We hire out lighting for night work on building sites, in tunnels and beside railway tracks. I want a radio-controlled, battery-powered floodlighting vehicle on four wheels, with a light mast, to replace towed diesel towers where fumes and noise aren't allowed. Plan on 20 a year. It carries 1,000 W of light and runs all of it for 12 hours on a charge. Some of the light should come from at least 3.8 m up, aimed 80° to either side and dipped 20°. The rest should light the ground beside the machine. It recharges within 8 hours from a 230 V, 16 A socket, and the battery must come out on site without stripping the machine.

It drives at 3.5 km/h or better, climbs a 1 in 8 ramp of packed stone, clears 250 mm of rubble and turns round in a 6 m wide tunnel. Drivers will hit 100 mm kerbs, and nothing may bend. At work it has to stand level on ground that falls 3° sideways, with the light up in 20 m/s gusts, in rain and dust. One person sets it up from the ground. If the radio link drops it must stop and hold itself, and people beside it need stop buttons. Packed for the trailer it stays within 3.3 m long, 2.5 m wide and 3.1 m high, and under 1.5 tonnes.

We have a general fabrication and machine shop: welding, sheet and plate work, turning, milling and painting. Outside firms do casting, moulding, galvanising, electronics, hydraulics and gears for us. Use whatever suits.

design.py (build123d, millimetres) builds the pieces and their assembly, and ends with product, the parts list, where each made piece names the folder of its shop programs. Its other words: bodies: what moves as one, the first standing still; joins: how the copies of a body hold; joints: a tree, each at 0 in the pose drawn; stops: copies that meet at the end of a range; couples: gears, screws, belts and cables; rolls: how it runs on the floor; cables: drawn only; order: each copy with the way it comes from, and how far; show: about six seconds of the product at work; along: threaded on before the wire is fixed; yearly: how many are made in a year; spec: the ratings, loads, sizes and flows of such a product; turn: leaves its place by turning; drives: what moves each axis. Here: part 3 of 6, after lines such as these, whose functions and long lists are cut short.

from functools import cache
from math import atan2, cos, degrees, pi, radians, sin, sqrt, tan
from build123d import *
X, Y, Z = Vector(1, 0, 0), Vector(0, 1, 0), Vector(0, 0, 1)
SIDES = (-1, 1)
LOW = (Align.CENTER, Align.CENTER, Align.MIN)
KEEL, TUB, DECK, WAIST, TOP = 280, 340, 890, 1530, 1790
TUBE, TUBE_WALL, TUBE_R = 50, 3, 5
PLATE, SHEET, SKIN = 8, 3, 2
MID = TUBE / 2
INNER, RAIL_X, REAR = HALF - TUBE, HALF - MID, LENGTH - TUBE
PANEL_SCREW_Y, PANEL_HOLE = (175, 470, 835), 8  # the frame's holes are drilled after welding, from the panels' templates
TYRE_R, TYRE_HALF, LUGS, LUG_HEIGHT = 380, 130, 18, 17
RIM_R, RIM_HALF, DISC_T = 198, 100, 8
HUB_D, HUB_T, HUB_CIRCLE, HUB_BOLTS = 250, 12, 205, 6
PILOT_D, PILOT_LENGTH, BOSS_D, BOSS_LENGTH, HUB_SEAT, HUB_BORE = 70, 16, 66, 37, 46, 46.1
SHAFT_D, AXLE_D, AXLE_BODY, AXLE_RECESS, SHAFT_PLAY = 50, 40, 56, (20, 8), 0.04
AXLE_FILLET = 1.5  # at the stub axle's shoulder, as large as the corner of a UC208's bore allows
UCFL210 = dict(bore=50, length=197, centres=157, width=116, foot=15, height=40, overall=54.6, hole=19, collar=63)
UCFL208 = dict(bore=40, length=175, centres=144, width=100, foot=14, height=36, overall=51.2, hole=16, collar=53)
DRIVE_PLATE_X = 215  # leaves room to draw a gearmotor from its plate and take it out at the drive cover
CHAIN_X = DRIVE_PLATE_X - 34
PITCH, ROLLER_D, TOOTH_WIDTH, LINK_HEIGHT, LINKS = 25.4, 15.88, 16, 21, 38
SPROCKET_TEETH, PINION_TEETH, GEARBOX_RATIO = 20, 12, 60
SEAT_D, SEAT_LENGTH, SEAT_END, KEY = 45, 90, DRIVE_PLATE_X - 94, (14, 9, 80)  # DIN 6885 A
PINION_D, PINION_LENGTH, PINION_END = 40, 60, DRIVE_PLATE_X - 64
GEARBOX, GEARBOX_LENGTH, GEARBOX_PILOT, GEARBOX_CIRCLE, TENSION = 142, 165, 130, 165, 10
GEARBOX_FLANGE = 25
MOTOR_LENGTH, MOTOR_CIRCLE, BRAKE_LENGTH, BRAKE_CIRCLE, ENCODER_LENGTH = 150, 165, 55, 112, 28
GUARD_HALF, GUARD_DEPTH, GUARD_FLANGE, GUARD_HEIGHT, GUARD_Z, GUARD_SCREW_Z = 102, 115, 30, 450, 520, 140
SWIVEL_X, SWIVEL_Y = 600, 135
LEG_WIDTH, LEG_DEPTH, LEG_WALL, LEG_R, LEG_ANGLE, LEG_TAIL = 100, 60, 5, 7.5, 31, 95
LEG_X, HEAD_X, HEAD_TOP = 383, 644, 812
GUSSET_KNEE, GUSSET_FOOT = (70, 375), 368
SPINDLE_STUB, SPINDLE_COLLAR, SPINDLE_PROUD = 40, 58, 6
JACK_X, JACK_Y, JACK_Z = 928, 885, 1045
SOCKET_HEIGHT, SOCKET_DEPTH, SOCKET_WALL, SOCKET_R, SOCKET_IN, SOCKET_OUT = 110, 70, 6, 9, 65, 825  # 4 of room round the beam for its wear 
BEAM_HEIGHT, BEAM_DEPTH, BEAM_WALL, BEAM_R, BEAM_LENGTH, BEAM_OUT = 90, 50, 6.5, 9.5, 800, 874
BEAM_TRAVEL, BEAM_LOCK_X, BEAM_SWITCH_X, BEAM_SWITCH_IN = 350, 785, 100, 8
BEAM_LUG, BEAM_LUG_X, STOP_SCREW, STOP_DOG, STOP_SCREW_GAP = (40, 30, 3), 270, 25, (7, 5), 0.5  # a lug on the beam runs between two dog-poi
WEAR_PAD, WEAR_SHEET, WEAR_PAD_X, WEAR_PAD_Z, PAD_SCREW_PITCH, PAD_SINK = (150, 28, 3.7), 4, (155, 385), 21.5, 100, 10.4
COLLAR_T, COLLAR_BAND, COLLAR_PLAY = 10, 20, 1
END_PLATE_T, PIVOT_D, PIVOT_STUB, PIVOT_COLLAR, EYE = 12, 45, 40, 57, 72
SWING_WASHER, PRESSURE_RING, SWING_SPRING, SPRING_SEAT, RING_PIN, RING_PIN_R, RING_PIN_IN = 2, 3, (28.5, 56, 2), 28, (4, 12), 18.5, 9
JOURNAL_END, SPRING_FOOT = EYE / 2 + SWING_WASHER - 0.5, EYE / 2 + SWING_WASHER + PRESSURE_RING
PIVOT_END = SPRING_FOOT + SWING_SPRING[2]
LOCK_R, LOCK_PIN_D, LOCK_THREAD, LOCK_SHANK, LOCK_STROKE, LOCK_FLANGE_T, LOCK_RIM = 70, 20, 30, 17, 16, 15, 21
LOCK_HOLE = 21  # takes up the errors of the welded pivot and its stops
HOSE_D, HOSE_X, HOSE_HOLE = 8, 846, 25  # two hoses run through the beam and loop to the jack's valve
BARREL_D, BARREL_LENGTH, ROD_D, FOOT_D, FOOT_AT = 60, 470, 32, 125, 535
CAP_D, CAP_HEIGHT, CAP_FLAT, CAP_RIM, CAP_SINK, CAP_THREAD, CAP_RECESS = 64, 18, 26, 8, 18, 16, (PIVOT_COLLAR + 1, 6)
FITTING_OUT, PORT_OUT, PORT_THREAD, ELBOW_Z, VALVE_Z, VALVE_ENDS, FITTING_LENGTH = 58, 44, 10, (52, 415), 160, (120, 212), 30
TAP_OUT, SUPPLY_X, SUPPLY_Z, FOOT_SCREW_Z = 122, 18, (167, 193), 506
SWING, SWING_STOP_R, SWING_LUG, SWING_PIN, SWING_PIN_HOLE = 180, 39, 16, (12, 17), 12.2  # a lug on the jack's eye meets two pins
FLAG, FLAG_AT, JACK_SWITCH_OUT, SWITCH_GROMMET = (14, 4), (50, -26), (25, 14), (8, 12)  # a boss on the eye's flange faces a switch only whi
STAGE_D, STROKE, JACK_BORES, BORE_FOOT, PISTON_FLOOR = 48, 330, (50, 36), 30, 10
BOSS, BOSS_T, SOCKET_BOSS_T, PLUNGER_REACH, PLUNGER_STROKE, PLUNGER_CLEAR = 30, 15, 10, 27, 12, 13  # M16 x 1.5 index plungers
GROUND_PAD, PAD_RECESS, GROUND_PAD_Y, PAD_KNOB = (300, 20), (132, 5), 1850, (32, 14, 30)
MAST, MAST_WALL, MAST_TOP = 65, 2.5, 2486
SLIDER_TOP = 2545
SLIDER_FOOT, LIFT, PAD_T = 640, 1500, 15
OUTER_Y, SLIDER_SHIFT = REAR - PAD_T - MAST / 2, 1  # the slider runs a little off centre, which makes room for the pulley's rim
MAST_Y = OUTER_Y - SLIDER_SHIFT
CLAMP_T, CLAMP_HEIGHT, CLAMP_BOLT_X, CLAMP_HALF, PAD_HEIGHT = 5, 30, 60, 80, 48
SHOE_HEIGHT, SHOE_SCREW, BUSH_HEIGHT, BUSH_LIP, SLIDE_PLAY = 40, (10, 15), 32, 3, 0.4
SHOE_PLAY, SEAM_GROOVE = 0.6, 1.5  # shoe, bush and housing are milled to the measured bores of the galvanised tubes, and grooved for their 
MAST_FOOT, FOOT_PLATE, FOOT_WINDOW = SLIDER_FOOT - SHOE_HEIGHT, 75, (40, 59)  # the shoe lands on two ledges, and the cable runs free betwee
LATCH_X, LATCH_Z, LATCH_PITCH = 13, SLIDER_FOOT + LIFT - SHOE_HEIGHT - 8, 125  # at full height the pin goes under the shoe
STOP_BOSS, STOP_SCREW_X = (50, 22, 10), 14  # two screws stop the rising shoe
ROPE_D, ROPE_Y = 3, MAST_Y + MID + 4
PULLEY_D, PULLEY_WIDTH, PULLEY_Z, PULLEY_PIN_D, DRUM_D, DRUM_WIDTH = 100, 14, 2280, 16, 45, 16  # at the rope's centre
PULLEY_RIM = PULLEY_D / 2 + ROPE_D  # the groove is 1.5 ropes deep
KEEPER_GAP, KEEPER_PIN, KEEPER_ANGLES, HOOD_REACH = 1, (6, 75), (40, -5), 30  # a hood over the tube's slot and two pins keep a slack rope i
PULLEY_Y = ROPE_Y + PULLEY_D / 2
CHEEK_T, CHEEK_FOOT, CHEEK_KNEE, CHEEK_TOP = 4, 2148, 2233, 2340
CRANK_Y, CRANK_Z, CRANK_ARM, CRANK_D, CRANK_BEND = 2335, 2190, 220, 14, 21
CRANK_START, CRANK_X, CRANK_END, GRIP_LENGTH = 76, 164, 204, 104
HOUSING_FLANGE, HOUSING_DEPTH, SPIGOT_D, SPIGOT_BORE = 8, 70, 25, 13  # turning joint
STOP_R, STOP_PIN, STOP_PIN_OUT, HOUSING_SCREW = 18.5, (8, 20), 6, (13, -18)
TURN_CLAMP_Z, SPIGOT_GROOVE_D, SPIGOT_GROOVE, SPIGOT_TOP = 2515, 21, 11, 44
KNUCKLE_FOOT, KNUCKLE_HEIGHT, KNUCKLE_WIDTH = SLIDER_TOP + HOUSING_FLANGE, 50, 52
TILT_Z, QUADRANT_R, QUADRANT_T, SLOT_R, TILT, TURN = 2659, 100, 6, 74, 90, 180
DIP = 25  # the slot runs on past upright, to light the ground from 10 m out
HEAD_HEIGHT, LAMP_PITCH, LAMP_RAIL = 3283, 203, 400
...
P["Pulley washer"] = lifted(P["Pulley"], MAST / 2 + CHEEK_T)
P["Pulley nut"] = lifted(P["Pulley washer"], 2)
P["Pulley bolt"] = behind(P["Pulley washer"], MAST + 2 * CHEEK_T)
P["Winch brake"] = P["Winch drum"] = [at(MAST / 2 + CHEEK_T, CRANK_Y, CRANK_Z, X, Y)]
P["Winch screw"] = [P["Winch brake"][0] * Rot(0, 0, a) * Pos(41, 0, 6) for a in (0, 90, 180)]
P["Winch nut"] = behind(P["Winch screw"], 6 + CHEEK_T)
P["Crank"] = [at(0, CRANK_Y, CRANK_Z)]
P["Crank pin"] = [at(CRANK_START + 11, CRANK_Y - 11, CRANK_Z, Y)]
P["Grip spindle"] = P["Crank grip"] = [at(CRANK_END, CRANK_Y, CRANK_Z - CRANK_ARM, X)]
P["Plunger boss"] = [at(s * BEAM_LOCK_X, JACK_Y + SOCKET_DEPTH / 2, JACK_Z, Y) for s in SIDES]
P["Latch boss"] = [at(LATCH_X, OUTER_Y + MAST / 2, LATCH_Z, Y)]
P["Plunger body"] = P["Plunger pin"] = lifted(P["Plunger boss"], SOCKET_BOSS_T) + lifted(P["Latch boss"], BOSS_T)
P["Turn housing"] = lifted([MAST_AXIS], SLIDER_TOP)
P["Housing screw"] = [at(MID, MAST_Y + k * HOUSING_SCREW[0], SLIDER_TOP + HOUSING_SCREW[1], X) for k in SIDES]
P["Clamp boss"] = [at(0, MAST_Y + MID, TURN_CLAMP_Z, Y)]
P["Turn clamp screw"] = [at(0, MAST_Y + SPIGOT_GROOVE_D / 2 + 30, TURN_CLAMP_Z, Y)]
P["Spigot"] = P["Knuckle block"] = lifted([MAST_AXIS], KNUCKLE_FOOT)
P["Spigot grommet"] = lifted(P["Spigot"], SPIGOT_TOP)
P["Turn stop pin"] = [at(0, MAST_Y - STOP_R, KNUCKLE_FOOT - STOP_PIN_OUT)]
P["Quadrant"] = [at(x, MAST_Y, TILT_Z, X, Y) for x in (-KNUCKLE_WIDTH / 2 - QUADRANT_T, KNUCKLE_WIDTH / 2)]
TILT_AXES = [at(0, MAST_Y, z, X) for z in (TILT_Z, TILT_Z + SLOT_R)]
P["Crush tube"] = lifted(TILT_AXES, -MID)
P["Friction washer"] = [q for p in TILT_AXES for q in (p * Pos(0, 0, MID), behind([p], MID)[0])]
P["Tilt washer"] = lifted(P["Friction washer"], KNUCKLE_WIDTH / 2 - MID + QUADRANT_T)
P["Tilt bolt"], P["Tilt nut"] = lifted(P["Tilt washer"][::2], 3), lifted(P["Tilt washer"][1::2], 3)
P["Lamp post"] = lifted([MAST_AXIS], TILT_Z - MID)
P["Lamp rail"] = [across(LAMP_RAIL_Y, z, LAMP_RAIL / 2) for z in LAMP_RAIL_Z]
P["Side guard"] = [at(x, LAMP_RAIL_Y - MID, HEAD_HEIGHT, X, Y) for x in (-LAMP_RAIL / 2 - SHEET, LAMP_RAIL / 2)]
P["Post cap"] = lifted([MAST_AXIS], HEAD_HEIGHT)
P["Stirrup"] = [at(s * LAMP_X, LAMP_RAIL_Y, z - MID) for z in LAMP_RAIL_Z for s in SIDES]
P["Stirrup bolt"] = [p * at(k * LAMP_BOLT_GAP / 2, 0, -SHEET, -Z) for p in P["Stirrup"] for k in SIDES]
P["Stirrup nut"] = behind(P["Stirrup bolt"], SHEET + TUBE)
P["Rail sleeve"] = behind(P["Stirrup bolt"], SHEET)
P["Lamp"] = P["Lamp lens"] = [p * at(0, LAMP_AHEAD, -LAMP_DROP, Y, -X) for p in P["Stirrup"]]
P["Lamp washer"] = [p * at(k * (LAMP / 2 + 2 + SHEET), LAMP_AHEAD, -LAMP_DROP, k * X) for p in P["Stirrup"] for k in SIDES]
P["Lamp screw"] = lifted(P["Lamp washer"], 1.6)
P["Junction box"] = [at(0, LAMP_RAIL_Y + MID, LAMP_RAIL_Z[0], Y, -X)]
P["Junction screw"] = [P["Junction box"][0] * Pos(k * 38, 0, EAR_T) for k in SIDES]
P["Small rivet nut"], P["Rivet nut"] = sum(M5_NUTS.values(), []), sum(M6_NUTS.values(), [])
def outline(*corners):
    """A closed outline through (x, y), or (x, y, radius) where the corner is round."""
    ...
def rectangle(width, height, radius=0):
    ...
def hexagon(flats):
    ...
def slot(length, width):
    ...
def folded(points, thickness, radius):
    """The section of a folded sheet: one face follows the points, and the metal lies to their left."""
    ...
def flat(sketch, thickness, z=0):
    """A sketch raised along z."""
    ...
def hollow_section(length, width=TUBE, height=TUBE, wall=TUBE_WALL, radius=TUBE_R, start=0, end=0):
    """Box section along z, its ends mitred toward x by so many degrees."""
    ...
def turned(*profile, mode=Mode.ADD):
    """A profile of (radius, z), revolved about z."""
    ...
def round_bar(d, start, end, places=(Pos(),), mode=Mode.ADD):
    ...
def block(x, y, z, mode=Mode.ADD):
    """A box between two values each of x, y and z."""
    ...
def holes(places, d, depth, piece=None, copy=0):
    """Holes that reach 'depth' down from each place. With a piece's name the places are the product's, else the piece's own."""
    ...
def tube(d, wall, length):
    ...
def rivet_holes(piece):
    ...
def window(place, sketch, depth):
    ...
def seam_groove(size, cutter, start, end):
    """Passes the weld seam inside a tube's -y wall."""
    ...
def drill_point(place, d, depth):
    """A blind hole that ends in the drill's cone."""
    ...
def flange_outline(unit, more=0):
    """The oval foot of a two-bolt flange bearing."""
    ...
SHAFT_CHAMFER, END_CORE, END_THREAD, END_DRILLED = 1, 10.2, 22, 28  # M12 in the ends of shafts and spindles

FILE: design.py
def make_chain_guard():
    """It closes against the screen, and draws off toward the end panel."""
    with BuildPart() as part:
        section = folded([(0, GUARD_HALF + GUARD_FLANGE), (0, GUARD_HALF), (GUARD_DEPTH, GUARD_HALF), (GUARD_DEPTH, -GUARD_HALF)], SKIN, SKIN)
        flat(section, GUARD_HEIGHT, -GUARD_HEIGHT / 2)
        holes(P["Guard screw"][:2], CLEAR[6], SKIN, "Chain guard")
    return part.part


def make_guard_lid():
    with BuildPart() as part:
        flat(outline((0, -GUARD_HALF), (GUARD_DEPTH + SKIN, -GUARD_HALF), (GUARD_DEPTH + SKIN, GUARD_HALF + SKIN, 2 * SKIN), (0, GUARD_HALF + SKIN)), SKIN)
    return part.part


def make_castor_head():
    with BuildPart() as part:
        hollow_section(HEAD_LENGTH, LEG_WIDTH, LEG_DEPTH, LEG_WALL, LEG_R)
        holes([at(-SWIVEL_X, SWIVEL_Y, HEAD_TOP)], SPINDLE_STUB, LEG_WIDTH, "Castor head")
    return part.part


def make_castor_leg():
    """Notched to the head's corner, so that its lower wall reaches under the head and is welded all round"""
    with BuildPart() as part:
        section = rectangle(LEG_DEPTH, LEG_WIDTH, LEG_R) - rectangle(LEG_DEPTH - 2 * LEG_WALL, LEG_WIDTH - 2 * LEG_WALL, LEG_R - LEG_WALL)
        flat(section, LEG_DEPTH + LEG_TO_AXLE + LEG_TAIL, -LEG_DEPTH)
        window(LEG_NOTCH, outline((0, 0, LEG_R), (LEG_WIDTH, 0), (LEG_WIDTH, 2 * LEG_WIDTH), (0, 2 * LEG_WIDTH)), LEG_WIDTH)
        holes(P["Small bearing housing"][:1], AXLE_D + 4, LEG_WIDTH, "Castor leg")
        holes(P["Leg bolt"][:2], CRUSH_HOLE, LEG_WIDTH + UCFL208["foot"], "Castor leg")
    return part.part


def make_leg_sleeve():
    """Keeps a bearing's bolt from crushing the leg"""
    with BuildPart() as part:
        tube(*SPACER, LEG_WIDTH)
    return part.part


def make_leg_cap():
    with BuildPart() as part:
        flat(rectangle(LEG_WIDTH, LEG_DEPTH, LEG_R), SHEET)
    return part.part


def make_leg_gusset():
    with BuildPart() as part:
        crotch, back = HEAD_FRONT + LEG_LIP, HEAD_FRONT + LEG_DEPTH - 3
        toe = crotch - (HEAD_FOOT - GUSSET_FOOT) * LEG_SIN / LEG_COS
        flat(outline((crotch, HEAD_FOOT), (toe, GUSSET_FOOT), (GUSSET_KNEE[0], GUSSET_FOOT, 20), (back, HEAD_FOOT - 22), (back, HEAD_FOOT)), PLATE)
    return part.part


# ---------------------------------------------------------------- outriggers

def make_socket():
    with BuildPart() as part:
        hollow_section(SOCKET_OUT - SOCKET_IN, SOCKET_DEPTH, SOCKET_HEIGHT, SOCKET_WALL, SOCKET_R)
        holes(P["Beam stop nut"][:2], 10, 2 * SOCKET_WALL, "Socket")
        holes(P["Plunger boss"][:1], CLEAR[16], 2 * SOCKET_WALL, "Socket")
        holes(P["Beam switch"][:1], 12, 2 * SOCKET_WALL, "Socket")
    return part.part


def make_socket_collar():
    with BuildPart() as part:
        flat(rectangle(SOCKET_DEPTH + 2 * COLLAR_BAND, SOCKET_HEIGHT + 2 * COLLAR_BAND, COLLAR_BAND), COLLAR_T)
        window(Pos(), rectangle(SOCKET_DEPTH + COLLAR_PLAY, SOCKET_HEIGHT + COLLAR_PLAY, SOCKET_R - 1), COLLAR_T)
    return part.part


def plunger_boss(thickness):
    flat(rectangle(BOSS, BOSS, 4), thickness)
    holes([Pos(0, 0, thickness)], 16, thickness)


def make_plunger_boss():
    with BuildPart() as part:
        plunger_boss(SOCKET_BOSS_T)
    return part.part


def make_beam():
    with BuildPart() as part:
        hollow_section(BEAM_LENGTH, BEAM_DEPTH, BEAM_HEIGHT, BEAM_WALL, BEAM_R)
        holes([at(-x, JACK_Y + BEAM_DEPTH / 2, JACK_Z, Y) for x in (BEAM_LOCK_X, BEAM_LOCK_X - BEAM_TRAVEL)], 11, 2 * BEAM_WALL, "Beam")
        holes(PAD_HOLES, 4, 2 * BEAM_WALL)
        holes([P["Beam"][k].inverse() * P["Switch grommet"][k] for k in (0, 1)], SWITCH_GROMMET[1], 2 * BEAM_WALL)  # one for each hand
        holes([Pos(0, 0, HOSE_X - BEAM_OUT + BEAM_LENGTH) * p for p in WEAR_PADS[-2:]], HOSE_HOLE, 2 * BEAM_WALL)  # the lower one drains the beam
    return part.part


def make_beam_lug():
    with BuildPart() as part:
        flat(rectangle(*BEAM_LUG[:2], 2), BEAM_LUG[2])
    return part.part


def make_wear_pad():
    with BuildPart() as part:
        flat(rectangle(*WEAR_PAD[:2], 5), WEAR_PAD[2])
        with Locations(*PAD_SCREWS):
            CounterSinkHole(CLEAR[4] / 2, PAD_SINK / 2, counter_sink_angle=90)
    return part.part

def make_beam_end_plate():
    with BuildPart() as part:
        wing = LOCK_R + 28  # carries the swing lock, behind the jack's eye
        flat(outline((-36, -62, 4), (36, -62, 4), (36, -46), (wing, -24, 16), (wing, 24, 16), (20, 56, 24), (-36, 56, 24)), END_PLATE_T)
        holes([Pos(0, 0, END_PLATE_T)], PIVOT_STUB + 0.4, END_PLATE_T)
        holes([Pos(LOCK_R, 0, END_PLATE_T)], LOCK_THREAD, END_PLATE_T)
        holes([Pos(*FLAG_AT, END_PLATE_T)], 12, END_PLATE_T)
        holes(lifted(P["Swing stop pin"][:2], END_PLATE_T), SWING_PIN_HOLE, END_PLATE_T, "Beam end plate")
    return part.part


def make_swing_stop_pin():
    with BuildPart() as part:
        round_bar(SWING_PIN[0], 0, SWING_PIN[1])
    return part.part


def pivot_profile():
    stub, r, collar, seat, c = PIVOT_STUB / 2, PIVOT_D / 2 - 0.04, PIVOT_COLLAR / 2, SPRING_SEAT / 2, SHAFT_CHAMFER / 2
    start, plate, shoulder = PIVOT_START - JACK_X, BEAM_OUT + END_PLATE_T - JACK_X, -EYE / 2 - SWING_WASHER
    return [(stub - c, start), (stub, start + c), (stub, plate), (collar, plate), (collar, shoulder), (r, shoulder), (r, JOURNAL_END - c), (r - c, JOURNAL_END),
            (seat, JOURNAL_END), (seat, PIVOT_END - c), (seat - c, PIVOT_END)]


def make_jack_pivot():
    with BuildPart() as part:
        profile = pivot_profile()
        start, end = profile[0][1], profile[-1][1]
        turned((0, start), *profile, (0, end))
        drill_point(Pos(0, 0, end), 6.8, CAP_THREAD + 4)
        holes([Pos(0, 0, end)], 8, CAP_THREAD)
        drill_point(Pos(RING_PIN_R, 0, JOURNAL_END), RING_PIN[0], RING_PIN_IN)
    return part.part


def make_pressure_ring():
    """Its pin keeps it from turning, so that only the friction washers slip."""
    with BuildPart() as part:
        round_bar(PIVOT_COLLAR, 0, PRESSURE_RING)
        holes([Pos(0, 0, PRESSURE_RING)], SPRING_SEAT + 0.3, PRESSURE_RING)
        holes([Pos(RING_PIN_R, 0, PRESSURE_RING)], CLEAR[RING_PIN[0]], PRESSURE_RING)
    return part.part


def make_pivot_cap():
    with BuildPart() as part:
        with BuildSketch(Plane.XZ):
            with BuildLine():
                Polyline((CAP_D / 2, CAP_RIM), (CAP_D / 2, 0), (CLEAR[8] / 2, 0), (CLEAR[8] / 2, CAP_HEIGHT - (CAP_SINK - CLEAR[8]) / 2), (CAP_SINK / 2, CAP_HEIGHT), (CAP_FLAT / 2, CAP_HEIGHT))
                RadiusArc((CAP_FLAT / 2, CAP_HEIGHT), (CAP_D / 2, CAP_RIM), CAP_D / 2)
            make_face()
        revolve(axis=Axis.Z)
        round_bar(CAP_RECESS[0], 0, CAP_RECESS[1], mode=Mode.SUBTRACT)
    return part.part


# ---------------------------------------------------------------- mast and winch

PULLEY_SLOT = (60, PULLEY_WIDTH + 2 * KEEPER_GAP)
LATCH_HOLES = [at(LATCH_X, MAST_Y + MID, z, Y) for z in range(LATCH_Z, SLIDER_FOOT + 60, -LATCH_PITCH)]
VENT_D = 10


def make_mast_tube():
    with BuildPart() as part:
        hollow_section(MAST_TOP - MAST_FOOT, MAST, MAST, MAST_WALL)
        window(at(0, MAST / 2, PULLEY_Z - MAST_FOOT, Y, Z), slot(*PULLEY_SLOT), 2 * MAST_WALL)
        holes(P["Latch boss"], PLUNGER_CLEAR, 5, "Mast tube")
        holes(P["Bush screw"], 5, 5, "Mast tube")
        holes(P["Mast stop screw"], CLEAR[10], STOP_BOSS[2] + 5, "Mast tube")
        holes(P["Mast switch"], 12, 5, "Mast tube")
    return part.part


def make_mast_foot():
    with BuildPart() as part:
        flat(rectangle(FOOT_PLATE, FOOT_PLATE, 8), PLATE)
        window(Pos(), rectangle(*FOOT_WINDOW, 4), PLATE)
    return part.part


def make_mast_lug():
    """Stands on the lower pad and takes the mast's weight"""
    with BuildPart() as part:
        flat(rectangle(*STOP_BOSS[:2], 4), STOP_BOSS[2])
    return part.part


def make_latch_boss():
    with BuildPart() as part:
        plunger_boss(BOSS_T)
    return part.part


def make_stop_boss():
    with BuildPart() as part:
        flat(rectangle(*STOP_BOSS[:2], 4), STOP_BOSS[2])
        holes(P["Mast stop screw"], 10, STOP_BOSS[2], "Stop boss")
    return part.part


def make_mast_slider():
    with BuildPart() as part:
        hollow_section(SLIDER_TOP - SLIDER_FOOT)
        holes(LATCH_HOLES, 11, 6, "Mast slider")
        holes(P["Shoe screw"] + P["Housing screw"], CLEAR[5], 6, "Mast slider")
        holes(P["Clamp boss"], CLEAR[10], 6, "Mast slider")
    return part.part


def make_mast_clamp():
    with BuildPart() as part:
        side, back = MAST / 2 + 0.2, MAST / 2 - 1
        flat(folded([(CLAMP_HALF, back), (side, back), (side, -MAST / 2), (-side, -MAST / 2), (-side, back), (-CLAMP_HALF, back)], CLAMP_T, CLAMP_T), CLAMP_HEIGHT)
        holes(P["Mast clamp bolt"][:2], CLEAR[12], CLAMP_T, "Mast clamp")
    return part.part


BORE, SLIDER_BORE = MAST - 2 * MAST_WALL, TUBE - 2 * TUBE_WALL
SHOE, SHOE_SPIGOT, SHOE_SPIGOT_HEIGHT, SHOE_BORE, ROPE_SLOT = BORE - 2 * SHOE_PLAY, SLIDER_BORE - 0.4, 30, 14.5, 5
PLUG_R, ROPE_SLOT_FLOOR, GLAND_THREAD = 4, SHOE_SPIGOT / 2 + 0.2, 11
SHOE_THREAD, HOUSING_THREAD, PLUG_CORE, PLUG_RUN_OUT = 15, 9, 4.2, 2.5  # M5


def plug_thread(place, depth):
    drill_point(place, PLUG_CORE, depth + PLUG_RUN_OUT)
    holes([place], 5, depth)


def make_mast_shoe():
    with BuildPart() as part:
        flat(Pos(0, SLIDER_SHIFT) * rectangle(SHOE, SHOE, PLUG_R), SHOE_HEIGHT, -SHOE_HEIGHT)
        flat(rectangle(SHOE_SPIGOT, SHOE_SPIGOT, PLUG_R), SHOE_SPIGOT_HEIGHT)
        seam_groove(SHOE - 2 * SLIDER_SHIFT, 16, -SHOE_HEIGHT, 0)
        seam_groove(SHOE_SPIGOT, 16, 0, SHOE_SPIGOT_HEIGHT)
        holes([Pos(0, 0, SHOE_SPIGOT_HEIGHT)], SHOE_BORE, SHOE_HEIGHT + SHOE_SPIGOT_HEIGHT)
        extrude(at(0, ROPE_SLOT_FLOOR + ROPE_SLOT / 2 + 5, -SHOE_HEIGHT, Z, Y) * slot(10, ROPE_SLOT), SHOE_HEIGHT, dir=Z, mode=Mode.SUBTRACT)
        for s in SIDES:
            plug_thread(at(s * SHOE_SPIGOT / 2, *SHOE_SCREW, s * X), SHOE_THREAD)
        holes(P["Cable gland"], 16, GLAND_THREAD, "Mast shoe")
    return part.part


BUSH, BUSH_BORE, BUSH_HOLE = BORE - 0.4, TUBE + 2 * SLIDE_PLAY, 5.2  # its two screws clamp nothing: their tips are dowels


def make_mouth_bush():
    with BuildPart() as part:
        flat(rectangle(BUSH, BUSH, PLUG_R), BUSH_HEIGHT, -BUSH_HEIGHT)
        seam_groove(BUSH, 10, -BUSH_HEIGHT, 0)
        flat(rectangle(MAST, MAST, TUBE_R), BUSH_LIP)
        window(Pos(0, -SLIDER_SHIFT), rectangle(BUSH_BORE, BUSH_BORE, TUBE_R + SLIDE_PLAY), BUSH_HEIGHT)
        holes(P["Bush screw"], BUSH_HOLE, 10, "Mouth bush")
    return part.part


def winch_cheek():
    front, back, top = OUTER_Y + MAST / 2 - 16, CRANK_Y + 53, CHEEK_TOP
    flat(outline((front + 14, CHEEK_FOOT), (back, CHEEK_FOOT), (back + 8, CHEEK_KNEE), (back + 34, top, 52), (PULLEY_Y - 8, top, 40), (front, top - 36), (front, CHEEK_FOOT + 14)), CHEEK_T)
    holes([Pos(p.position.Y, p.position.Z, CHEEK_T) for p in P["Rope keeper"]], KEEPER_PIN[0], CHEEK_T)


def make_winch_cheek():
    with BuildPart() as part:
        winch_cheek()
        holes([Pos(PULLEY_Y, PULLEY_Z, CHEEK_T)], CLEAR[10], CHEEK_T)
        holes([Pos(CRANK_Y, CRANK_Z, CHEEK_T)], 12.4, CHEEK_T)
    return part.part


def make_brake_cheek():
    with BuildPart() as part:
        winch_cheek()
        holes([Pos(PULLEY_Y, PULLEY_Z, CHEEK_T)], CLEAR[10], CHEEK_T)
        holes([Pos(CRANK_Y, CRANK_Z, CHEEK_T)], 63, CHEEK_T)
        holes(P["Winch screw"], CLEAR[6], 10, "Brake cheek")
    return part.part


def make_pulley_hood():
    with BuildPart() as part:
        length = PULLEY_Y + HOOD_REACH - OUTER_Y - MAST / 2
        flat(Pos(0, length / 2) * rectangle(MAST, length), CHEEK_T)
    return part.part


PULLEY_GROOVE, PULLEY_PIN_BORE = ROPE_D + 0.4, 10.5


def make_pulley():
    with BuildPart() as part:
        round_bar(2 * PULLEY_RIM, -PULLEY_WIDTH / 2, PULLEY_WIDTH / 2)
        revolve(Plane.XZ * Pos(PULLEY_D / 2 - ROPE_D / 2 + PULLEY_GROOVE / 2 + 5, 0) * slot(10, PULLEY_GROOVE), Axis.Z, mode=Mode.SUBTRACT)
        holes([Pos(0, 0, PULLEY_WIDTH / 2)], PULLEY_PIN_D, PULLEY_WIDTH)
    return part.part


def pulley_pin_profile():
    end, r, shoulder = MAST / 2, PULLEY_PIN_D / 2 - 0.05, -PULLEY_WIDTH / 2 - 0.3
    return [(SPACER[0] / 2, -end), (SPACER[0] / 2, shoulder), (r, shoulder), (r, end - 0.5), (r - 0.5, end)]


def make_pulley_pin():
    with BuildPart() as part:
        turned((PULLEY_PIN_BORE / 2, -MAST / 2), *pulley_pin_profile(), (PULLEY_PIN_BORE / 2, MAST / 2))
    return part.part


SPACER, SPACER_LENGTH = (22, 2.8), MAST / 2 - PULLEY_WIDTH / 2 - 0.3


def make_pulley_spacer():
    with BuildPart() as part:
        tube(*SPACER, SPACER_LENGTH)
    return part.part


CRANK_TAP, CRANK_PIN_AT = 12, 11


def make_crank():
    with BuildPart() as part:
        with BuildLine():
            FilletPolyline((CRANK_START, 0, 0), (CRANK_X, 0, 0), (CRANK_X, 0, -CRANK_ARM), (CRANK_END, 0, -CRANK_ARM), radius=CRANK_BEND)
        with BuildSketch(Plane.YZ.offset(CRANK_START)):
            Circle(CRANK_D / 2)
        sweep()
        drill_point(at(CRANK_END, 0, -CRANK_ARM, X), 6.8, CRANK_TAP + 3)
        holes([at(CRANK_END, 0, -CRANK_ARM, X)], 8, CRANK_TAP)
        holes([at(CRANK_START + CRANK_PIN_AT, CRANK_D / 2, 0, Y)], 5, CRANK_D)
    return part.part


# ---------------------------------------------------------------- head

STOP_GROOVE, STOP_GROOVE_DEPTH, STOP_GROOVE_END = STOP_PIN[0] + 0.5, STOP_PIN_OUT + 0.5, 0.8

def make_turn_housing():
    with BuildPart() as part:
        flat(rectangle(SHOE_SPIGOT, SHOE_SPIGOT, PLUG_R), HOUSING_DEPTH, -HOUSING_DEPTH)
        seam_groove(SHOE_SPIGOT, 16, -HOUSING_DEPTH, 0)
        flat(rectangle(TUBE, TUBE, TUBE_R), HOUSING_FLANGE)
        holes([Pos(0, 0, HOUSING_FLANGE)], SPIGOT_D, HOUSING_FLANGE + HOUSING_DEPTH)
        with BuildSketch(Plane.XY.offset(HOUSING_FLANGE)):
            with BuildLine() as path:
                CenterArc((0, 0), STOP_R, 180 + STOP_GROOVE_END, TURN - 2 * STOP_GROOVE_END)
            SlotArc(path.edge(), STOP_GROOVE)
        extrude(amount=-STOP_GROOVE_DEPTH, mode=Mode.SUBTRACT)
        holes(P["Clamp boss"], CLEAR[10], MID, "Turn housing")
        for k in SIDES:
            plug_thread(at(SHOE_SPIGOT / 2, k * HOUSING_SCREW[0], HOUSING_SCREW[1], X), HOUSING_THREAD)
    return part.part


CLAMP_BOSS_T = 10


def make_clamp_boss():
    with BuildPart() as part:
        flat(rectangle(BOSS, BOSS, 4), CLAMP_BOSS_T)
        holes([Pos(0, 0, CLAMP_BOSS_T)], 10, CLAMP_BOSS_T)
    return part.part


SPIGOT_FOOT, SPIGOT_R = -HOUSING_FLANGE - HOUSING_DEPTH, SPIGOT_D / 2 - 0.05


def make_spigot():
    with BuildPart() as part:
        r, groove = SPIGOT_R, TURN_CLAMP_Z - KNUCKLE_FOOT
        turned((SPIGOT_BORE / 2, SPIGOT_FOOT), (r - 1, SPIGOT_FOOT), (r, SPIGOT_FOOT + 1), (r, SPIGOT_TOP), (SPIGOT_BORE / 2, SPIGOT_TOP))
        low, high = groove - SPIGOT_GROOVE / 2, groove + SPIGOT_GROOVE / 2
        turned((SPIGOT_GROOVE_D / 2, low), (r, low), (r, high), (SPIGOT_GROOVE_D / 2, high), mode=Mode.SUBTRACT)
    return part.part


def make_knuckle_block():
    with BuildPart() as part:
        flat(rectangle(KNUCKLE_WIDTH, TUBE), KNUCKLE_HEIGHT)
        holes([Pos(0, 0, KNUCKLE_HEIGHT)], SPIGOT_D, KNUCKLE_HEIGHT)
        drill_point(at(0, -STOP_R, 0, -Z), STOP_PIN[0], STOP_PIN[1] - STOP_PIN_OUT)
    return part.part


def make_quadrant():
    foot, slot_play, ear = KNUCKLE_FOOT + 4 - TILT_Z, degrees(0.5 / SLOT_R), round(SLOT_R * sin(radians(DIP))) + 22
    with BuildPart() as part:
        with BuildSketch():
            Circle(QUADRANT_R)
            add(outline((ear, QUADRANT_R), (-QUADRANT_R, QUADRANT_R), (-QUADRANT_R, -44), (32, -44), (32, 24), (ear, 54)), mode=Mode.INTERSECT)
            add(outline((32, -44), (-50, -44), (-24, foot), (24, foot)))
            fillet([v for v in vertices() if v.Y > 50 or v.X < -80], 20)
            with BuildLine(mode=Mode.PRIVATE) as path:
                CenterArc((0, 0), SLOT_R, 90 - DIP + slot_play, DIP + TILT - 2 * slot_play)
            SlotArc(path.edge(), 17, mode=Mode.SUBTRACT)
            Circle(8.2, mode=Mode.SUBTRACT)
        extrude(amount=QUADRANT_T)
    return part.part


CRUSH_HOLE = SPACER[0] + 0.25


def make_crush_tube():
    with BuildPart() as part:
        tube(*SPACER, TUBE)
    return part.part


def make_lamp_post():
    with BuildPart() as part:
        hollow_section(HEAD_HEIGHT - TILT_Z + MID)
        holes(lifted(TILT_AXES, MID), CRUSH_HOLE, TUBE, "Lamp post")
    return part.part


def make_post_cap():
    with BuildPart() as part:
        flat(rectangle(TUBE - 2, TUBE - 2, TUBE_R), SHEET)
        holes([Pos(0, 0, SHEET)], VENT_D, SHEET)  # vent for galvanising
    return part.part


LAMP_RAIL_WALL, SLEEVE, SLEEVE_HOLE = 2.5, (10, 1.5), 10.2  # the sleeves keep the stirrups' bolts from crushing the rail


def make_lamp_rail():
    with BuildPart() as part:
        hollow_section(LAMP_RAIL, wall=LAMP_RAIL_WALL)
        holes(P["Stirrup bolt"][:4], SLEEVE_HOLE, SHEET + TUBE, "Lamp rail")
        rivet_holes("Lamp rail")
        holes([at(s * (LAMP_RAIL / 2 - 15), LAMP_RAIL_Y, LAMP_RAIL_Z[0] - MID, -Z) for s in SIDES], VENT_D, 5, "Lamp rail")  # vents for galvanising
    return part.part


def make_rail_sleeve():
    with BuildPart() as part:
        tube(*SLEEVE, TUBE)
    return part.part


def make_side_guard():
    with BuildPart() as part:
        foot, c = -2 * LAMP_PITCH - TUBE, SIDE_GUARD_CORNER
        flat(outline((0, 0), (0, foot), (SIDE_GUARD_DEPTH - c, foot), (SIDE_GUARD_DEPTH, foot + c, 4), (SIDE_GUARD_DEPTH, 0, 4)), SHEET)
    return part.part


def make_stirrup():
    with BuildPart() as part:
        half, ear = LAMP / 2 + 2 + SHEET, 15
        low = -LAMP_DROP - ear
        extrude(Plane.XZ * folded([(half, low), (half, 0), (-half, 0), (-half, low)], SHEET, SHEET), LAMP, both=True)
        leg = outline((-ear, 0), (-ear, -12), (LAMP_AHEAD - ear + 5, low, 10), (LAMP_AHEAD + ear, low, 10), (LAMP_AHEAD + ear, -LAMP_DROP + 8, 10), (ear, -12), (ear, 0))
        extrude(Plane.YZ * leg, half, both=True, mode=Mode.INTERSECT)
        holes(P["Stirrup bolt"][:2], CLEAR[6], SHEET, "Stirrup")
        holes(P["Lamp washer"][:2], CLEAR[8], SHEET, "Stirrup")
    return part.part


# ---------------------------------------------------------------- battery tray

def make_lock_bar():
    """Its notch passes the tray's lug only if the tray is the right way round."""
    half, notch = BATTERY_RAIL - MID, (TRAY_LUG[1] + 14, 2 * TRAY_LUG[2] + 6)
    with BuildPart() as part:
        flat(outline((-half, TUB + 10 - TRAY_Z), (half, TUB + 10 - TRAY_Z), (half, -SHEET, 4), (-half, -SHEET, 4)), LOCK_BAR_T)
        window(Pos(TRAY_STOP_Y, 0), rectangle(*notch, 3), LOCK_BAR_T)
        holes(P["Tray tab"], 8, LOCK_BAR_T, "Lock bar")
    return part.part


def make_stop_pad():
    with BuildPart() as part:
        flat(rectangle(BOSS, BOSS + 10, 4), STOP_PAD_T)
        holes([Pos(0, 0, STOP_PAD_T)], 12, STOP_PAD_T)
    return part.part


def make_tray_tab():
    with BuildPart() as part:
        flat(Pos(0, TAB[1] / 2 - 16) * rectangle(*TAB, 4), PLATE)
        holes([Pos(0, 0, PLATE)], TAB_HOLE, PLATE)
    return part.part


def make_tray_lug():
    with BuildPart() as part:
        flat(rectangle(*TRAY_LUG[1:]), TRAY_LUG[0])
    return part.part


def guide_pin_profile():
    r, length, stub = GUIDE_PIN[0] / 2, GUIDE_PIN[1], GUIDE_STUB[0] / 2 - 0.05
    return [(stub - 0.5, -GUIDE_STUB[1]), (stub, 0.5 - GUIDE_STUB[1]), (stub, 0), (r, 0), (r, length - GUIDE_TIP[1]), (GUIDE_TIP[0] / 2, length)]


def make_guide_pin():
    with BuildPart() as part:
        turned((0, -GUIDE_STUB[1]), *guide_pin_profile(), (0, GUIDE_PIN[1]))
    return part.part


def make_tray_guide():
    with BuildPart() as part:
        low, high = TUB + 15, TRAY_Z + 25
        flat(outline((-TRAY_END - 60, low), (INNER - 20, low), (INNER - 20, TRAY_Z), (INNER - 80, high), (-TRAY_END - 60, high, 5)), TRAY_END_T)
    return part.part


def make_socket_plate():
    with BuildPart() as part:
        foot, top = BATTERY_RAIL + 18, PLUG_Z + EAR + 8 - TUB - TUBE
        flat(outline((-foot, 0), (foot, 0), (foot, 40, 10), (50, top, 10), (-50, top, 10), (-foot, 40, 10)), TRAY_END_T)
        holes(P["Plug mount"], 6, TRAY_END_T, "Socket plate")
        holes(lifted(P["Guide pin"], GUIDE_PIN[1]), GUIDE_PIN[0] + 3 * PLUG_FLOAT, GUIDE_PIN[1], "Socket plate")
    return part.part


def make_plug_carrier():
    """One guide pin finds a hole in it, and the other a slot."""
    wide, narrow, band, top, guide = 135, 75, 28, PLUG_Z + EAR + 8 - TRAY_Z - GUIDE_PIN_Z, GUIDE_PIN[0] + 0.5
    with BuildPart() as part:
        flat(outline((-wide, -band, 10), (wide, -band, 10), (wide, band, 10), (narrow, top, 10), (-narrow, top, 10), (-wide, band, 10)), TRAY_END_T)
        holes([Pos(GUIDE_PIN_Y[0], 0, TRAY_END_T)], guide, TRAY_END_T)
        window(Pos(GUIDE_PIN_Y[1], 0), slot(2, guide), TRAY_END_T)
        holes(P["Socket screw"], 5, EAR_T + TRAY_END_T, "Plug carrier")
        holes(P["Mount screw"], CLEAR[6], TRAY_END_T, "Plug carrier")
    return part.part


def make_battery_tray():
    with BuildPart() as part:
        section = folded([(-TRAY_HALF, TRAY_HEIGHT), (-TRAY_HALF, 0), (TRAY_HALF, 0), (TRAY_HALF, TRAY_HEIGHT)], SHEET, SHEET)
        extrude(Plane.YZ * section, TRAY_END, both=True)
        holes(P["Strap screw"], PANEL_HOLE, 2 * SHEET + STRAP_PAD_T, "Battery tray")
    return part.part


def make_strap_pad():
    with BuildPart() as part:
        flat(rectangle(2 * STRAP_X + STRAP_WIDTH, 30, 4), STRAP_PAD_T)
        holes(P["Strap screw"][::2], 6, SHEET + STRAP_PAD_T, "Strap pad")
    return part.part


def tray_end():
    half, top, (ear, ear_top) = TRAY_HALF - SHEET, TRAY_HEIGHT - SHEET, TRAY_EAR
    flat(outline((-half, 0, SHEET + 1), (half, 0, SHEET + 1), (half, top), (ear + 30, top, 10), (ear, ear_top, 25), (-ear, ear_top, 25), (-ear - 30, top, 10), (-half, top)), TRAY_END_T)
    window(Pos(0, ear_top - 20 - HAND_HOLE[1] / 2), slot(HAND_HOLE[0] - HAND_HOLE[1], HAND_HOLE[1]), TRAY_END_T)


def make_tray_end():
    with BuildPart() as part:
        tray_end()
    return part.part


def make_tray_plug_end():
    with BuildPart() as part:
        tray_end()
        holes(P["Tray gear screw"], 5, 10, "Tray plug end")
        holes(P["Guide pin"], GUIDE_STUB[0], TRAY_END_T, "Tray plug end")
    return part.part


def make_cell_strap():
    with BuildPart() as part:
        low, half = TRAY_Z + TRAY_HEIGHT - 42 - CELL_TOP, TRAY_HALF + STRAP_PAD_T
        extrude(Plane.YZ * folded([(-half, low), (-half, 0), (half, 0), (half, low)], SHEET, SHEET), STRAP_WIDTH / 2, both=True)
        for p in P["Strap screw"][:2]:  # slots, to set it down on the cells
            window(P["Cell strap"][0].inverse() * p * Rot(0, 0, 90), slot(5, CLEAR[6]), SHEET + 1)
    return part.part


def make_cell_link():
    with BuildPart() as part:
        flat(rectangle(36, CELL[1] + 36, 8), LINK_T)
        holes([Pos(0, s * CELL[1] / 2, LINK_T) for s in SIDES], CLEAR[12], LINK_T)
    return part.part


def make_control_board():
    with BuildPart() as part:
        flat(rectangle(*BOARD, BOARD_R), BOARD_T)
        holes(lifted(BOARD_SCREWS, BOARD_T), 3.2, BOARD_T)
    return part.part

# ---------------------------------------------------------------- bought: wheels, bearings and drive

def make_tyre():
    crown, bead, edge = TYRE_R - LUG_HEIGHT, RIM_R - 8, TYRE_HALF - 16
    outside = [(bead, RIM_HALF - 6), (RIM_R + 1, RIM_HALF - 6), (RIM_R + 2, RIM_HALF + 4), (RIM_R + 32, TYRE_HALF - 13), (RIM_R + 33, TYRE_HALF - 10), (290, TYRE_HALF - 2, 150), (crown - 21, TYRE_HALF - 10, 18), (crown, 45)]
    inside = [(crown - 43, TYRE_HALF - 30), (285, TYRE_HALF - 18), (RIM_R + 10, RIM_HALF - 16), (bead, RIM_HALF - 20)]

    def mirrored(side):
        return [(r, -z, *rest) for r, z, *rest in side[::-1]]

    lugs = []
    for s in SIDES:
        with BuildPart() as lug:
            extrude(Plane.YZ * outline((-24, -s * 18), (56, s * edge), (6, s * edge), (-56, 0)), TYRE_R + 1, dir=-X)
            turned((crown - 39, -TYRE_HALF), (TYRE_R, -TYRE_HALF), (TYRE_R, TYRE_HALF), (crown - 39, TYRE_HALF), mode=Mode.INTERSECT)
            split(bisect_by=Plane((1 - TYRE_R, 0, s * 40), z_dir=(-1, 0.04, s * 0.26)), keep=Keep.BOTTOM)  # the tread falls away to the shoulder
        lugs.append(lug.part)
    with BuildPart() as part:
        turned(*outside, *mirrored(outside), *mirrored(inside), *inside)
        for k, lug in enumerate(lugs):
            with PolarLocations(0, LUGS, k * 180 / LUGS):
                add(lug)
    return part.part


def make_rim():
    middle, seat, wall = DISC_T / 2, RIM_R - 8, 5
    inner = [(RIM_R, RIM_HALF), (seat - wall, RIM_HALF, 8), (seat - wall - 1, 70), (seat - 12, 62), (seat - 20, 8)]
    outer = [(seat - 20 + wall, 8), (seat - 12 + wall, 59), (seat, 68), (seat, RIM_HALF - 6), (RIM_R, RIM_HALF - 6)]
    with BuildPart() as part:
        profile = inner + [(r, -z, *rest) for r, z, *rest in inner[::-1] + outer[::-1]] + outer
        turned(*[(r, z + middle, *rest) for r, z, *rest in profile])
        round_bar(2 * (seat - 18), 0, DISC_T)
        holes([Pos(0, 0, DISC_T)], PILOT_D + 0.2, DISC_T)
        holes(P["Wheel bolt"][:HUB_BOLTS], 17, DISC_T, "Rim")
    return part.part


def bearing_housing(unit):
    ring, boss, top = unit["collar"] / 2, unit["width"] / 2 - 2, unit["height"]
    with BuildPart() as part:
        flat(flange_outline(unit), unit["foot"])
        turned((0, 1), (boss, 1), (boss - 3, top, 6), (0, top))
        holes([Pos(0, 0, top)], 2 * ring + 0.1, top)
        round_bar(2 * ring + 12.1, 13.95, 30.05, mode=Mode.SUBTRACT)
        holes(circle_of([Pos()], unit["centres"], 2, top), unit["hole"], top)
    return part.part


def bearing_insert(unit, corner=0):
    with BuildPart() as part:
        round_bar(unit["collar"], 3, unit["overall"])
        round_bar(unit["collar"] + 12, 14, 30)
        holes([Pos(0, 0, unit["overall"])], unit["bore"], unit["overall"])
        if corner:
            chamfer(part.edges().filter_by(GeomType.CIRCLE).group_by(SortBy.RADIUS)[0], corner)
        holes(set_screws([Pos()], unit), 8, 12)
    return part.part


def make_large_bearing_housing():
    return bearing_housing(UCFL210)


def make_large_bearing_insert():
    return bearing_insert(UCFL210)


def make_small_bearing_housing():
    return bearing_housing(UCFL208)


def make_small_bearing_insert():
    return bearing_insert(UCFL208, AXLE_FILLET)


def chain_wheel(teeth, hub, bore, length, teeth_at, key_width, key_top):
    r, seat = pitch_radius(teeth), ROLLER_D / 2
    with BuildPart() as part:
        with BuildSketch(Plane.XY.offset(teeth_at - TOOTH_WIDTH / 2)):
            Circle(r + 6)
            with PolarLocations(r, teeth):
                Circle(seat, mode=Mode.SUBTRACT)
                Polygon((-3, -seat * 0.92), (12, -seat - 7), (12, seat + 7), (-3, seat * 0.92), align=None, mode=Mode.SUBTRACT)
        extrude(amount=TOOTH_WIDTH)
        round_bar(hub, 0, length)
        holes([Pos(0, 0, length)], bore, length)
        block((0, key_top), (-key_width / 2, key_width / 2), (0, length), Mode.SUBTRACT)
    return part.part


def make_sprocket():
    return chain_wheel(SPROCKET_TEETH, 80, SEAT_D, SEAT_LENGTH, CHAIN_X - SEAT_END, KEY[0], SEAT_D / 2 + 3.8)


def make_pinion():
    return chain_wheel(PINION_TEETH, 66, PINION_D, PINION_LENGTH, CHAIN_X - PINION_END, 12, PINION_D / 2 + 3.3)


def make_shaft_key():
    with BuildPart() as part:
        flat(slot(KEY[2] - KEY[0], KEY[0]), KEY[1])
    return part.part


def make_chain():
    rollers = ROLLERS + [(-x, y) for x, y in ROLLERS[-2:0:-1]]
    gap, plate = TOOTH_WIDTH / 2 + 0.5, 7
    with BuildSketch() as links:
        for a, b in zip(rollers, rollers[1:] + rollers[:1]):
            with Locations(((a[0] + b[0]) / 2, (a[1] + b[1]) / 2)):
                Rectangle(PITCH, LINK_HEIGHT - 5, rotation=degrees(atan2(b[1] - a[1], b[0] - a[0])))
        with Locations(*rollers):
            Circle(LINK_HEIGHT / 2)
    with BuildPart() as part:
        flat(links.sketch, plate, gap)
        flat(links.sketch, plate, -gap - plate)
        round_bar(ROLLER_D - 0.04, -gap, gap, [Pos(*p) for p in rollers])
    return part.part


MOTOR_SHAFT, MOTOR_SHAFT_OUT, MOTOR_PILOT = 24, 45, 130
MOTOR_PORTS = {"motor": (104, 0, 75), "brake": (74, 0, 22), "release": (84, 0, 40), "encoder": (36, 0, 15)}


def make_gearbox_housing():
    with BuildPart() as part:
        flat(rectangle(GEARBOX, GEARBOX, 8), GEARBOX_FLANGE)
        round_bar(GEARBOX - 4, GEARBOX_FLANGE, GEARBOX_LENGTH - 20)
        flat(rectangle(GEARBOX, GEARBOX, 8), 20, GEARBOX_LENGTH - 20)
        round_bar(GEARBOX_PILOT, -PLATE, 0)
        holes([Pos(0, 0, 20)], 50.1, 20 + PLATE)
        round_bar(100.1, 19.95, 100, mode=Mode.SUBTRACT)
        round_bar(44.1, 100, GEARBOX_LENGTH, mode=Mode.SUBTRACT)
        round_bar(60.1, 109.95, 120.05, mode=Mode.SUBTRACT)
        holes([Pos(0, 0, GEARBOX_LENGTH)], MOTOR_PILOT, 5)
        holes(circle_of([Pos()], GEARBOX_CIRCLE, 4, GEARBOX_FLANGE, 45), CLEAR[10], GEARBOX_FLANGE)
        holes(circle_of([Pos()], MOTOR_CIRCLE, 4, GEARBOX_LENGTH, 45), 10, 20)
    return part.part


GEARBOX_NOSE = PINION_END + 1 - DRIVE_PLATE_X - PLATE


def make_gearbox_output():
    with BuildPart() as part:
        shoulder = GEARBOX_NOSE + PINION_LENGTH - 1
        round_bar(PINION_D - SHAFT_PLAY, GEARBOX_NOSE, shoulder)
        round_bar(50, shoulder, 20)
        round_bar(100, 20, 99.95)
        block((0, PINION_D / 2 + 3), (-6, 6), (GEARBOX_NOSE + 4, shoulder - 4))
        holes([at(0, 0, GEARBOX_NOSE, -Z)], 12, END_DRILLED)
    return part.part


def make_gearbox_input():
    with BuildPart() as part:
        round_bar(44, 100.5, GEARBOX_LENGTH - 6)
        round_bar(60, 110, 120)
        holes([Pos(0, 0, GEARBOX_LENGTH)], MOTOR_SHAFT, MOTOR_SHAFT_OUT + 2)
        block((0, MOTOR_SHAFT / 2 + 3.3), (-4, 4), (GEARBOX_LENGTH - MOTOR_SHAFT_OUT - 2, GEARBOX_LENGTH), Mode.SUBTRACT)
    return part.part


def make_motor_stator():
    with BuildPart() as part:
        flat(rectangle(GEARBOX, GEARBOX, 8), 12)
        round_bar(MOTOR_PILOT - 0.05, -4, 0)
        round_bar(126, 12, MOTOR_LENGTH)
        with Locations((0, 0, 25)), PolarLocations(65, 24, 7.5):
            Box(12, 3, MOTOR_LENGTH - 35, align=LOW)  # cooling fins
        block((55, 92), (-32, 32), (40, 110))  # terminal box
        round_bar(28, 90, MOTOR_PORTS["motor"][0], [at(0, 0, MOTOR_PORTS["motor"][2], X)])
        holes([Pos(0, 0, MOTOR_LENGTH)], 25.1, MOTOR_LENGTH + 4)
        round_bar(75.2, 29.95, 120.05, mode=Mode.SUBTRACT)
        holes(circle_of([Pos()], MOTOR_CIRCLE, 4, 12, 45), CLEAR[10], 12)
        holes(circle_of([Pos()], BRAKE_CIRCLE, 3, MOTOR_LENGTH, 60), 6, 14)
    return part.part


def make_motor_rotor():
    with BuildPart() as part:
        round_bar(MOTOR_SHAFT - SHAFT_PLAY, -MOTOR_SHAFT_OUT, -4)
        block((0, MOTOR_SHAFT / 2 + 3), (-4, 4), (3 - MOTOR_SHAFT_OUT, -8))
        round_bar(25, -4, MOTOR_LENGTH)
        round_bar(74, 30, 120)
        flat(hexagon(19), 18, MOTOR_LENGTH)  # drives the brake's disc
        round_bar(10, MOTOR_LENGTH + 18, MOTOR_LENGTH + BRAKE_LENGTH + 12)
    return part.part


def make_brake_body():
    with BuildPart() as part:
        round_bar(127, 0, BRAKE_LENGTH - 5)
        round_bar(90, BRAKE_LENGTH - 5, BRAKE_LENGTH)
        round_bar(96.4, 2.95, 13.05, mode=Mode.SUBTRACT)
        holes([Pos(0, 0, BRAKE_LENGTH)], 30, BRAKE_LENGTH)
        round_bar(12, 60, MOTOR_PORTS["brake"][0], [at(0, 0, MOTOR_PORTS["brake"][2], X)])
        round_bar(8, 60, 125, [at(0, 0, 38, Y)])  # hand release
        block((55, 76), (-14, 14), (32, 48))  # microswitch, shut only while the armature presses the disc
        round_bar(8, 70, MOTOR_PORTS["release"][0], [at(0, 0, MOTOR_PORTS["release"][2], X)])
        holes(circle_of([Pos()], BRAKE_CIRCLE, 3, BRAKE_LENGTH, 60), CLEAR[6], BRAKE_LENGTH)
        holes(circle_of([Pos()], 70, 2, BRAKE_LENGTH, 90), 4, 10)
    return part.part


def make_brake_disc():
    with BuildPart() as part:
        round_bar(96, 3, 13)
        window(Pos(), hexagon(19.05), 20)
    return part.part


def make_encoder():
    with BuildPart() as part:
        round_bar(56, 0, ENCODER_LENGTH)
        flat(Rot(0, 0, 90) * slot(70, 14), 3)
        round_bar(12, 20, MOTOR_PORTS["encoder"][0], [at(0, 0, MOTOR_PORTS["encoder"][2], X)])
        round_bar(10.5, 0, 14, mode=Mode.SUBTRACT)
        holes(circle_of([Pos()], 70, 2, 3, 90), CLEAR[4], 3)
    return part.part


# ---------------------------------------------------------------- bought: jacks, plungers and winch

PISTON_TOP, GLAND = BARREL_LENGTH - 20 - STROKE, BARREL_LENGTH - 20
JACK_PORTS = [at(0, -PORT_OUT, z, -Y) for z in (*ELBOW_Z, VALVE_Z)]
VALVE_PORTS = [at(0, -FITTING_OUT, z, up) for z, up in zip(VALVE_ENDS, (-Z, Z))]
ELBOW_STUD, FOOT_THREAD = at(0, FITTING_OUT - PORT_OUT, 0, -Y), (Pos(0, 0, FOOT_AT - 20), 18)


def make_jack_barrel():
    """The outer two bosses are its ports; the middle one is blind, and only carries the valve."""
    across_eye = at(0, 0, 0, X, Y)
    with BuildPart() as part:
        round_bar(EYE, -EYE / 2, EYE / 2, [across_eye])
        round_bar(BARREL_D, 0, BARREL_LENGTH)
        flange = flange_outline(dict(width=EYE, centres=2 * LOCK_R, length=2 * (LOCK_R + LOCK_RIM)))
        extrude(across_eye * Pos(0, 0, EYE / 2) * flange, LOCK_FLANGE_T, dir=-X)
        holes(circle_of([across_eye], 2 * LOCK_R, 2, EYE / 2), LOCK_HOLE, LOCK_FLANGE_T)
        block((0, EYE / 2 + 5), (-SWING_LUG / 2, SWING_LUG / 2), (SWING_STOP_R - 7, SWING_STOP_R + 7))
        round_bar(FLAG[0], -LOCK_FLANGE_T, FLAG[1], [across_eye * Pos(k * FLAG_AT[0], FLAG_AT[1], EYE / 2) for k in SIDES])  # one for each hand
        round_bar(20, -PORT_OUT, 0, JACK_PORTS)
        holes(JACK_PORTS, 14, PORT_THREAD)
        with Locations(across_eye * Pos(0, 0, EYE / 2) * Rot(180, 0, 0)):
            Cone(PIVOT_D / 2 + 1, PIVOT_D / 2, 1, align=LOW, mode=Mode.SUBTRACT)
        round_bar(PIVOT_D, -EYE, EYE, [across_eye], Mode.SUBTRACT)
        holes([at(0, -EYE / 2, 0, -Y)], 10, 6)  # sunk plug; the eye has a dry bush
        round_bar(JACK_BORES[0] + 0.1, BORE_FOOT, GLAND, mode=Mode.SUBTRACT)
        round_bar(STAGE_D + 0.1, GLAND, BARREL_LENGTH, mode=Mode.SUBTRACT)
    return part.part


def make_jack_stage():
    with BuildPart() as part:
        round_bar(JACK_BORES[0], BORE_FOOT, PISTON_TOP)
        round_bar(STAGE_D, PISTON_TOP, BARREL_LENGTH)
        round_bar(JACK_BORES[1] + 0.1, BORE_FOOT + PISTON_FLOOR, GLAND, mode=Mode.SUBTRACT)
        round_bar(ROD_D + 0.1, GLAND, BARREL_LENGTH, mode=Mode.SUBTRACT)
    return part.part

def make_jack_rod():
    with BuildPart() as part:
        round_bar(JACK_BORES[1], BORE_FOOT + PISTON_FLOOR, PISTON_TOP)
        round_bar(ROD_D, PISTON_TOP, FOOT_AT - 20)
    return part.part


def make_jack_foot():
    with BuildPart() as part:
        neck, boss = FOOT_AT - 38, ROD_D / 2 + 4
        turned((ROD_D / 2, neck), (boss, neck), (boss, FOOT_AT - 17), (FOOT_D / 2, FOOT_AT - 10), (FOOT_D / 2, FOOT_AT, 5), (0, FOOT_AT), (0, FOOT_AT - 20), (ROD_D / 2, FOOT_AT - 20))
        holes([FOOT_SCREW], 6, 10)
    return part.part


def make_ground_pad():
    """Its recess keeps the foot from sliding off."""
    with BuildPart() as part:
        round_bar(GROUND_PAD[0], 0, GROUND_PAD[1])
        holes([Pos(0, 0, GROUND_PAD[1])], *PAD_RECESS)
        holes([Pos(0, 0, GROUND_PAD[1])], CLEAR[6], GROUND_PAD[1])
    return part.part


def make_pad_knob():
    with BuildPart() as part:
        round_bar(PAD_KNOB[0], 0, PAD_KNOB[1])
        shank(6, PAD_KNOB[2])
    return part.part


def tap_stem(mode=Mode.ADD):
    round_bar(8, 116, 134, [at(0, 0, 195, -Y)], mode)
    block((-6, 6), (-120, -116), (189, 201), mode)


def make_jack_valve():
    """Pilot-operated check valve: two hoses come in by the tap, and two lead on to the cylinder."""
    with BuildPart() as part:
        block((-12, 12), (-FITTING_OUT - 22, -PORT_OUT), VALVE_ENDS)
        round_bar(14, 1 - PORT_THREAD, 0, JACK_PORTS[2:])
        round_bar(22, FITTING_OUT + 12, 118, [at(0, 0, 199, -Y)])
        holes(VALVE_PORTS, 14, PORT_THREAD)
        round_bar(20, 160, 205, [Pos(0, -TAP_OUT, 0)])
        flat(Pos(0, -TAP_OUT) * hexagon(26), 14, 160)
        block((7, SUPPLY_X), (-TAP_OUT - 9, 9 - TAP_OUT), (SUPPLY_Z[0] - 10, SUPPLY_Z[1] + 10))
        holes(SUPPLY_PORTS, 14, PORT_THREAD)
        tap_stem(Mode.SUBTRACT)
    return part.part


def make_jack_tap_lever():
    with BuildPart() as part:
        add(at(0, -135, 190, Vector(0, -0.55, 0.8), X) * Solid.revolve(Face((Plane.XZ * outline((0, 0), (6, 0), (10, 54, 7), (0, 54))).face().outer_wire()), 360, Axis.Z))
        round_bar(12, TAP_OUT, 140, [at(0, 0, 195, -Y)])
        round_bar(20, 160, 205, [Pos(0, -TAP_OUT, 0)], Mode.SUBTRACT)
        tap_stem()
    return part.part


def make_jack_elbow():
    with BuildPart() as part:
        block((-9, 9), (-10, FITTING_OUT - PORT_OUT), (-10, 10))
        round_bar(14, 1 - PORT_THREAD, 0, [ELBOW_STUD])
        round_bar(13, 10, FITTING_LENGTH)
        flat(hexagon(19), 14, FITTING_LENGTH - 14)
    return part.part


def make_jack_union():
    with BuildPart() as part:
        round_bar(14, 1 - PORT_THREAD, FITTING_LENGTH)
        flat(hexagon(19), 10)
        flat(hexagon(19), 14, FITTING_LENGTH - 14)
    return part.part


def make_lock_body():
    with BuildPart() as part:
        round_bar(LOCK_THREAD, -LOCK_SHANK, 24)
        flat(hexagon(36), 10)
        holes([Pos(0, 0, 24)], LOCK_PIN_D + 0.06, 24 + LOCK_SHANK)
        round_bar(24.1, -4, LOCK_STROKE, mode=Mode.SUBTRACT)
    return part.part
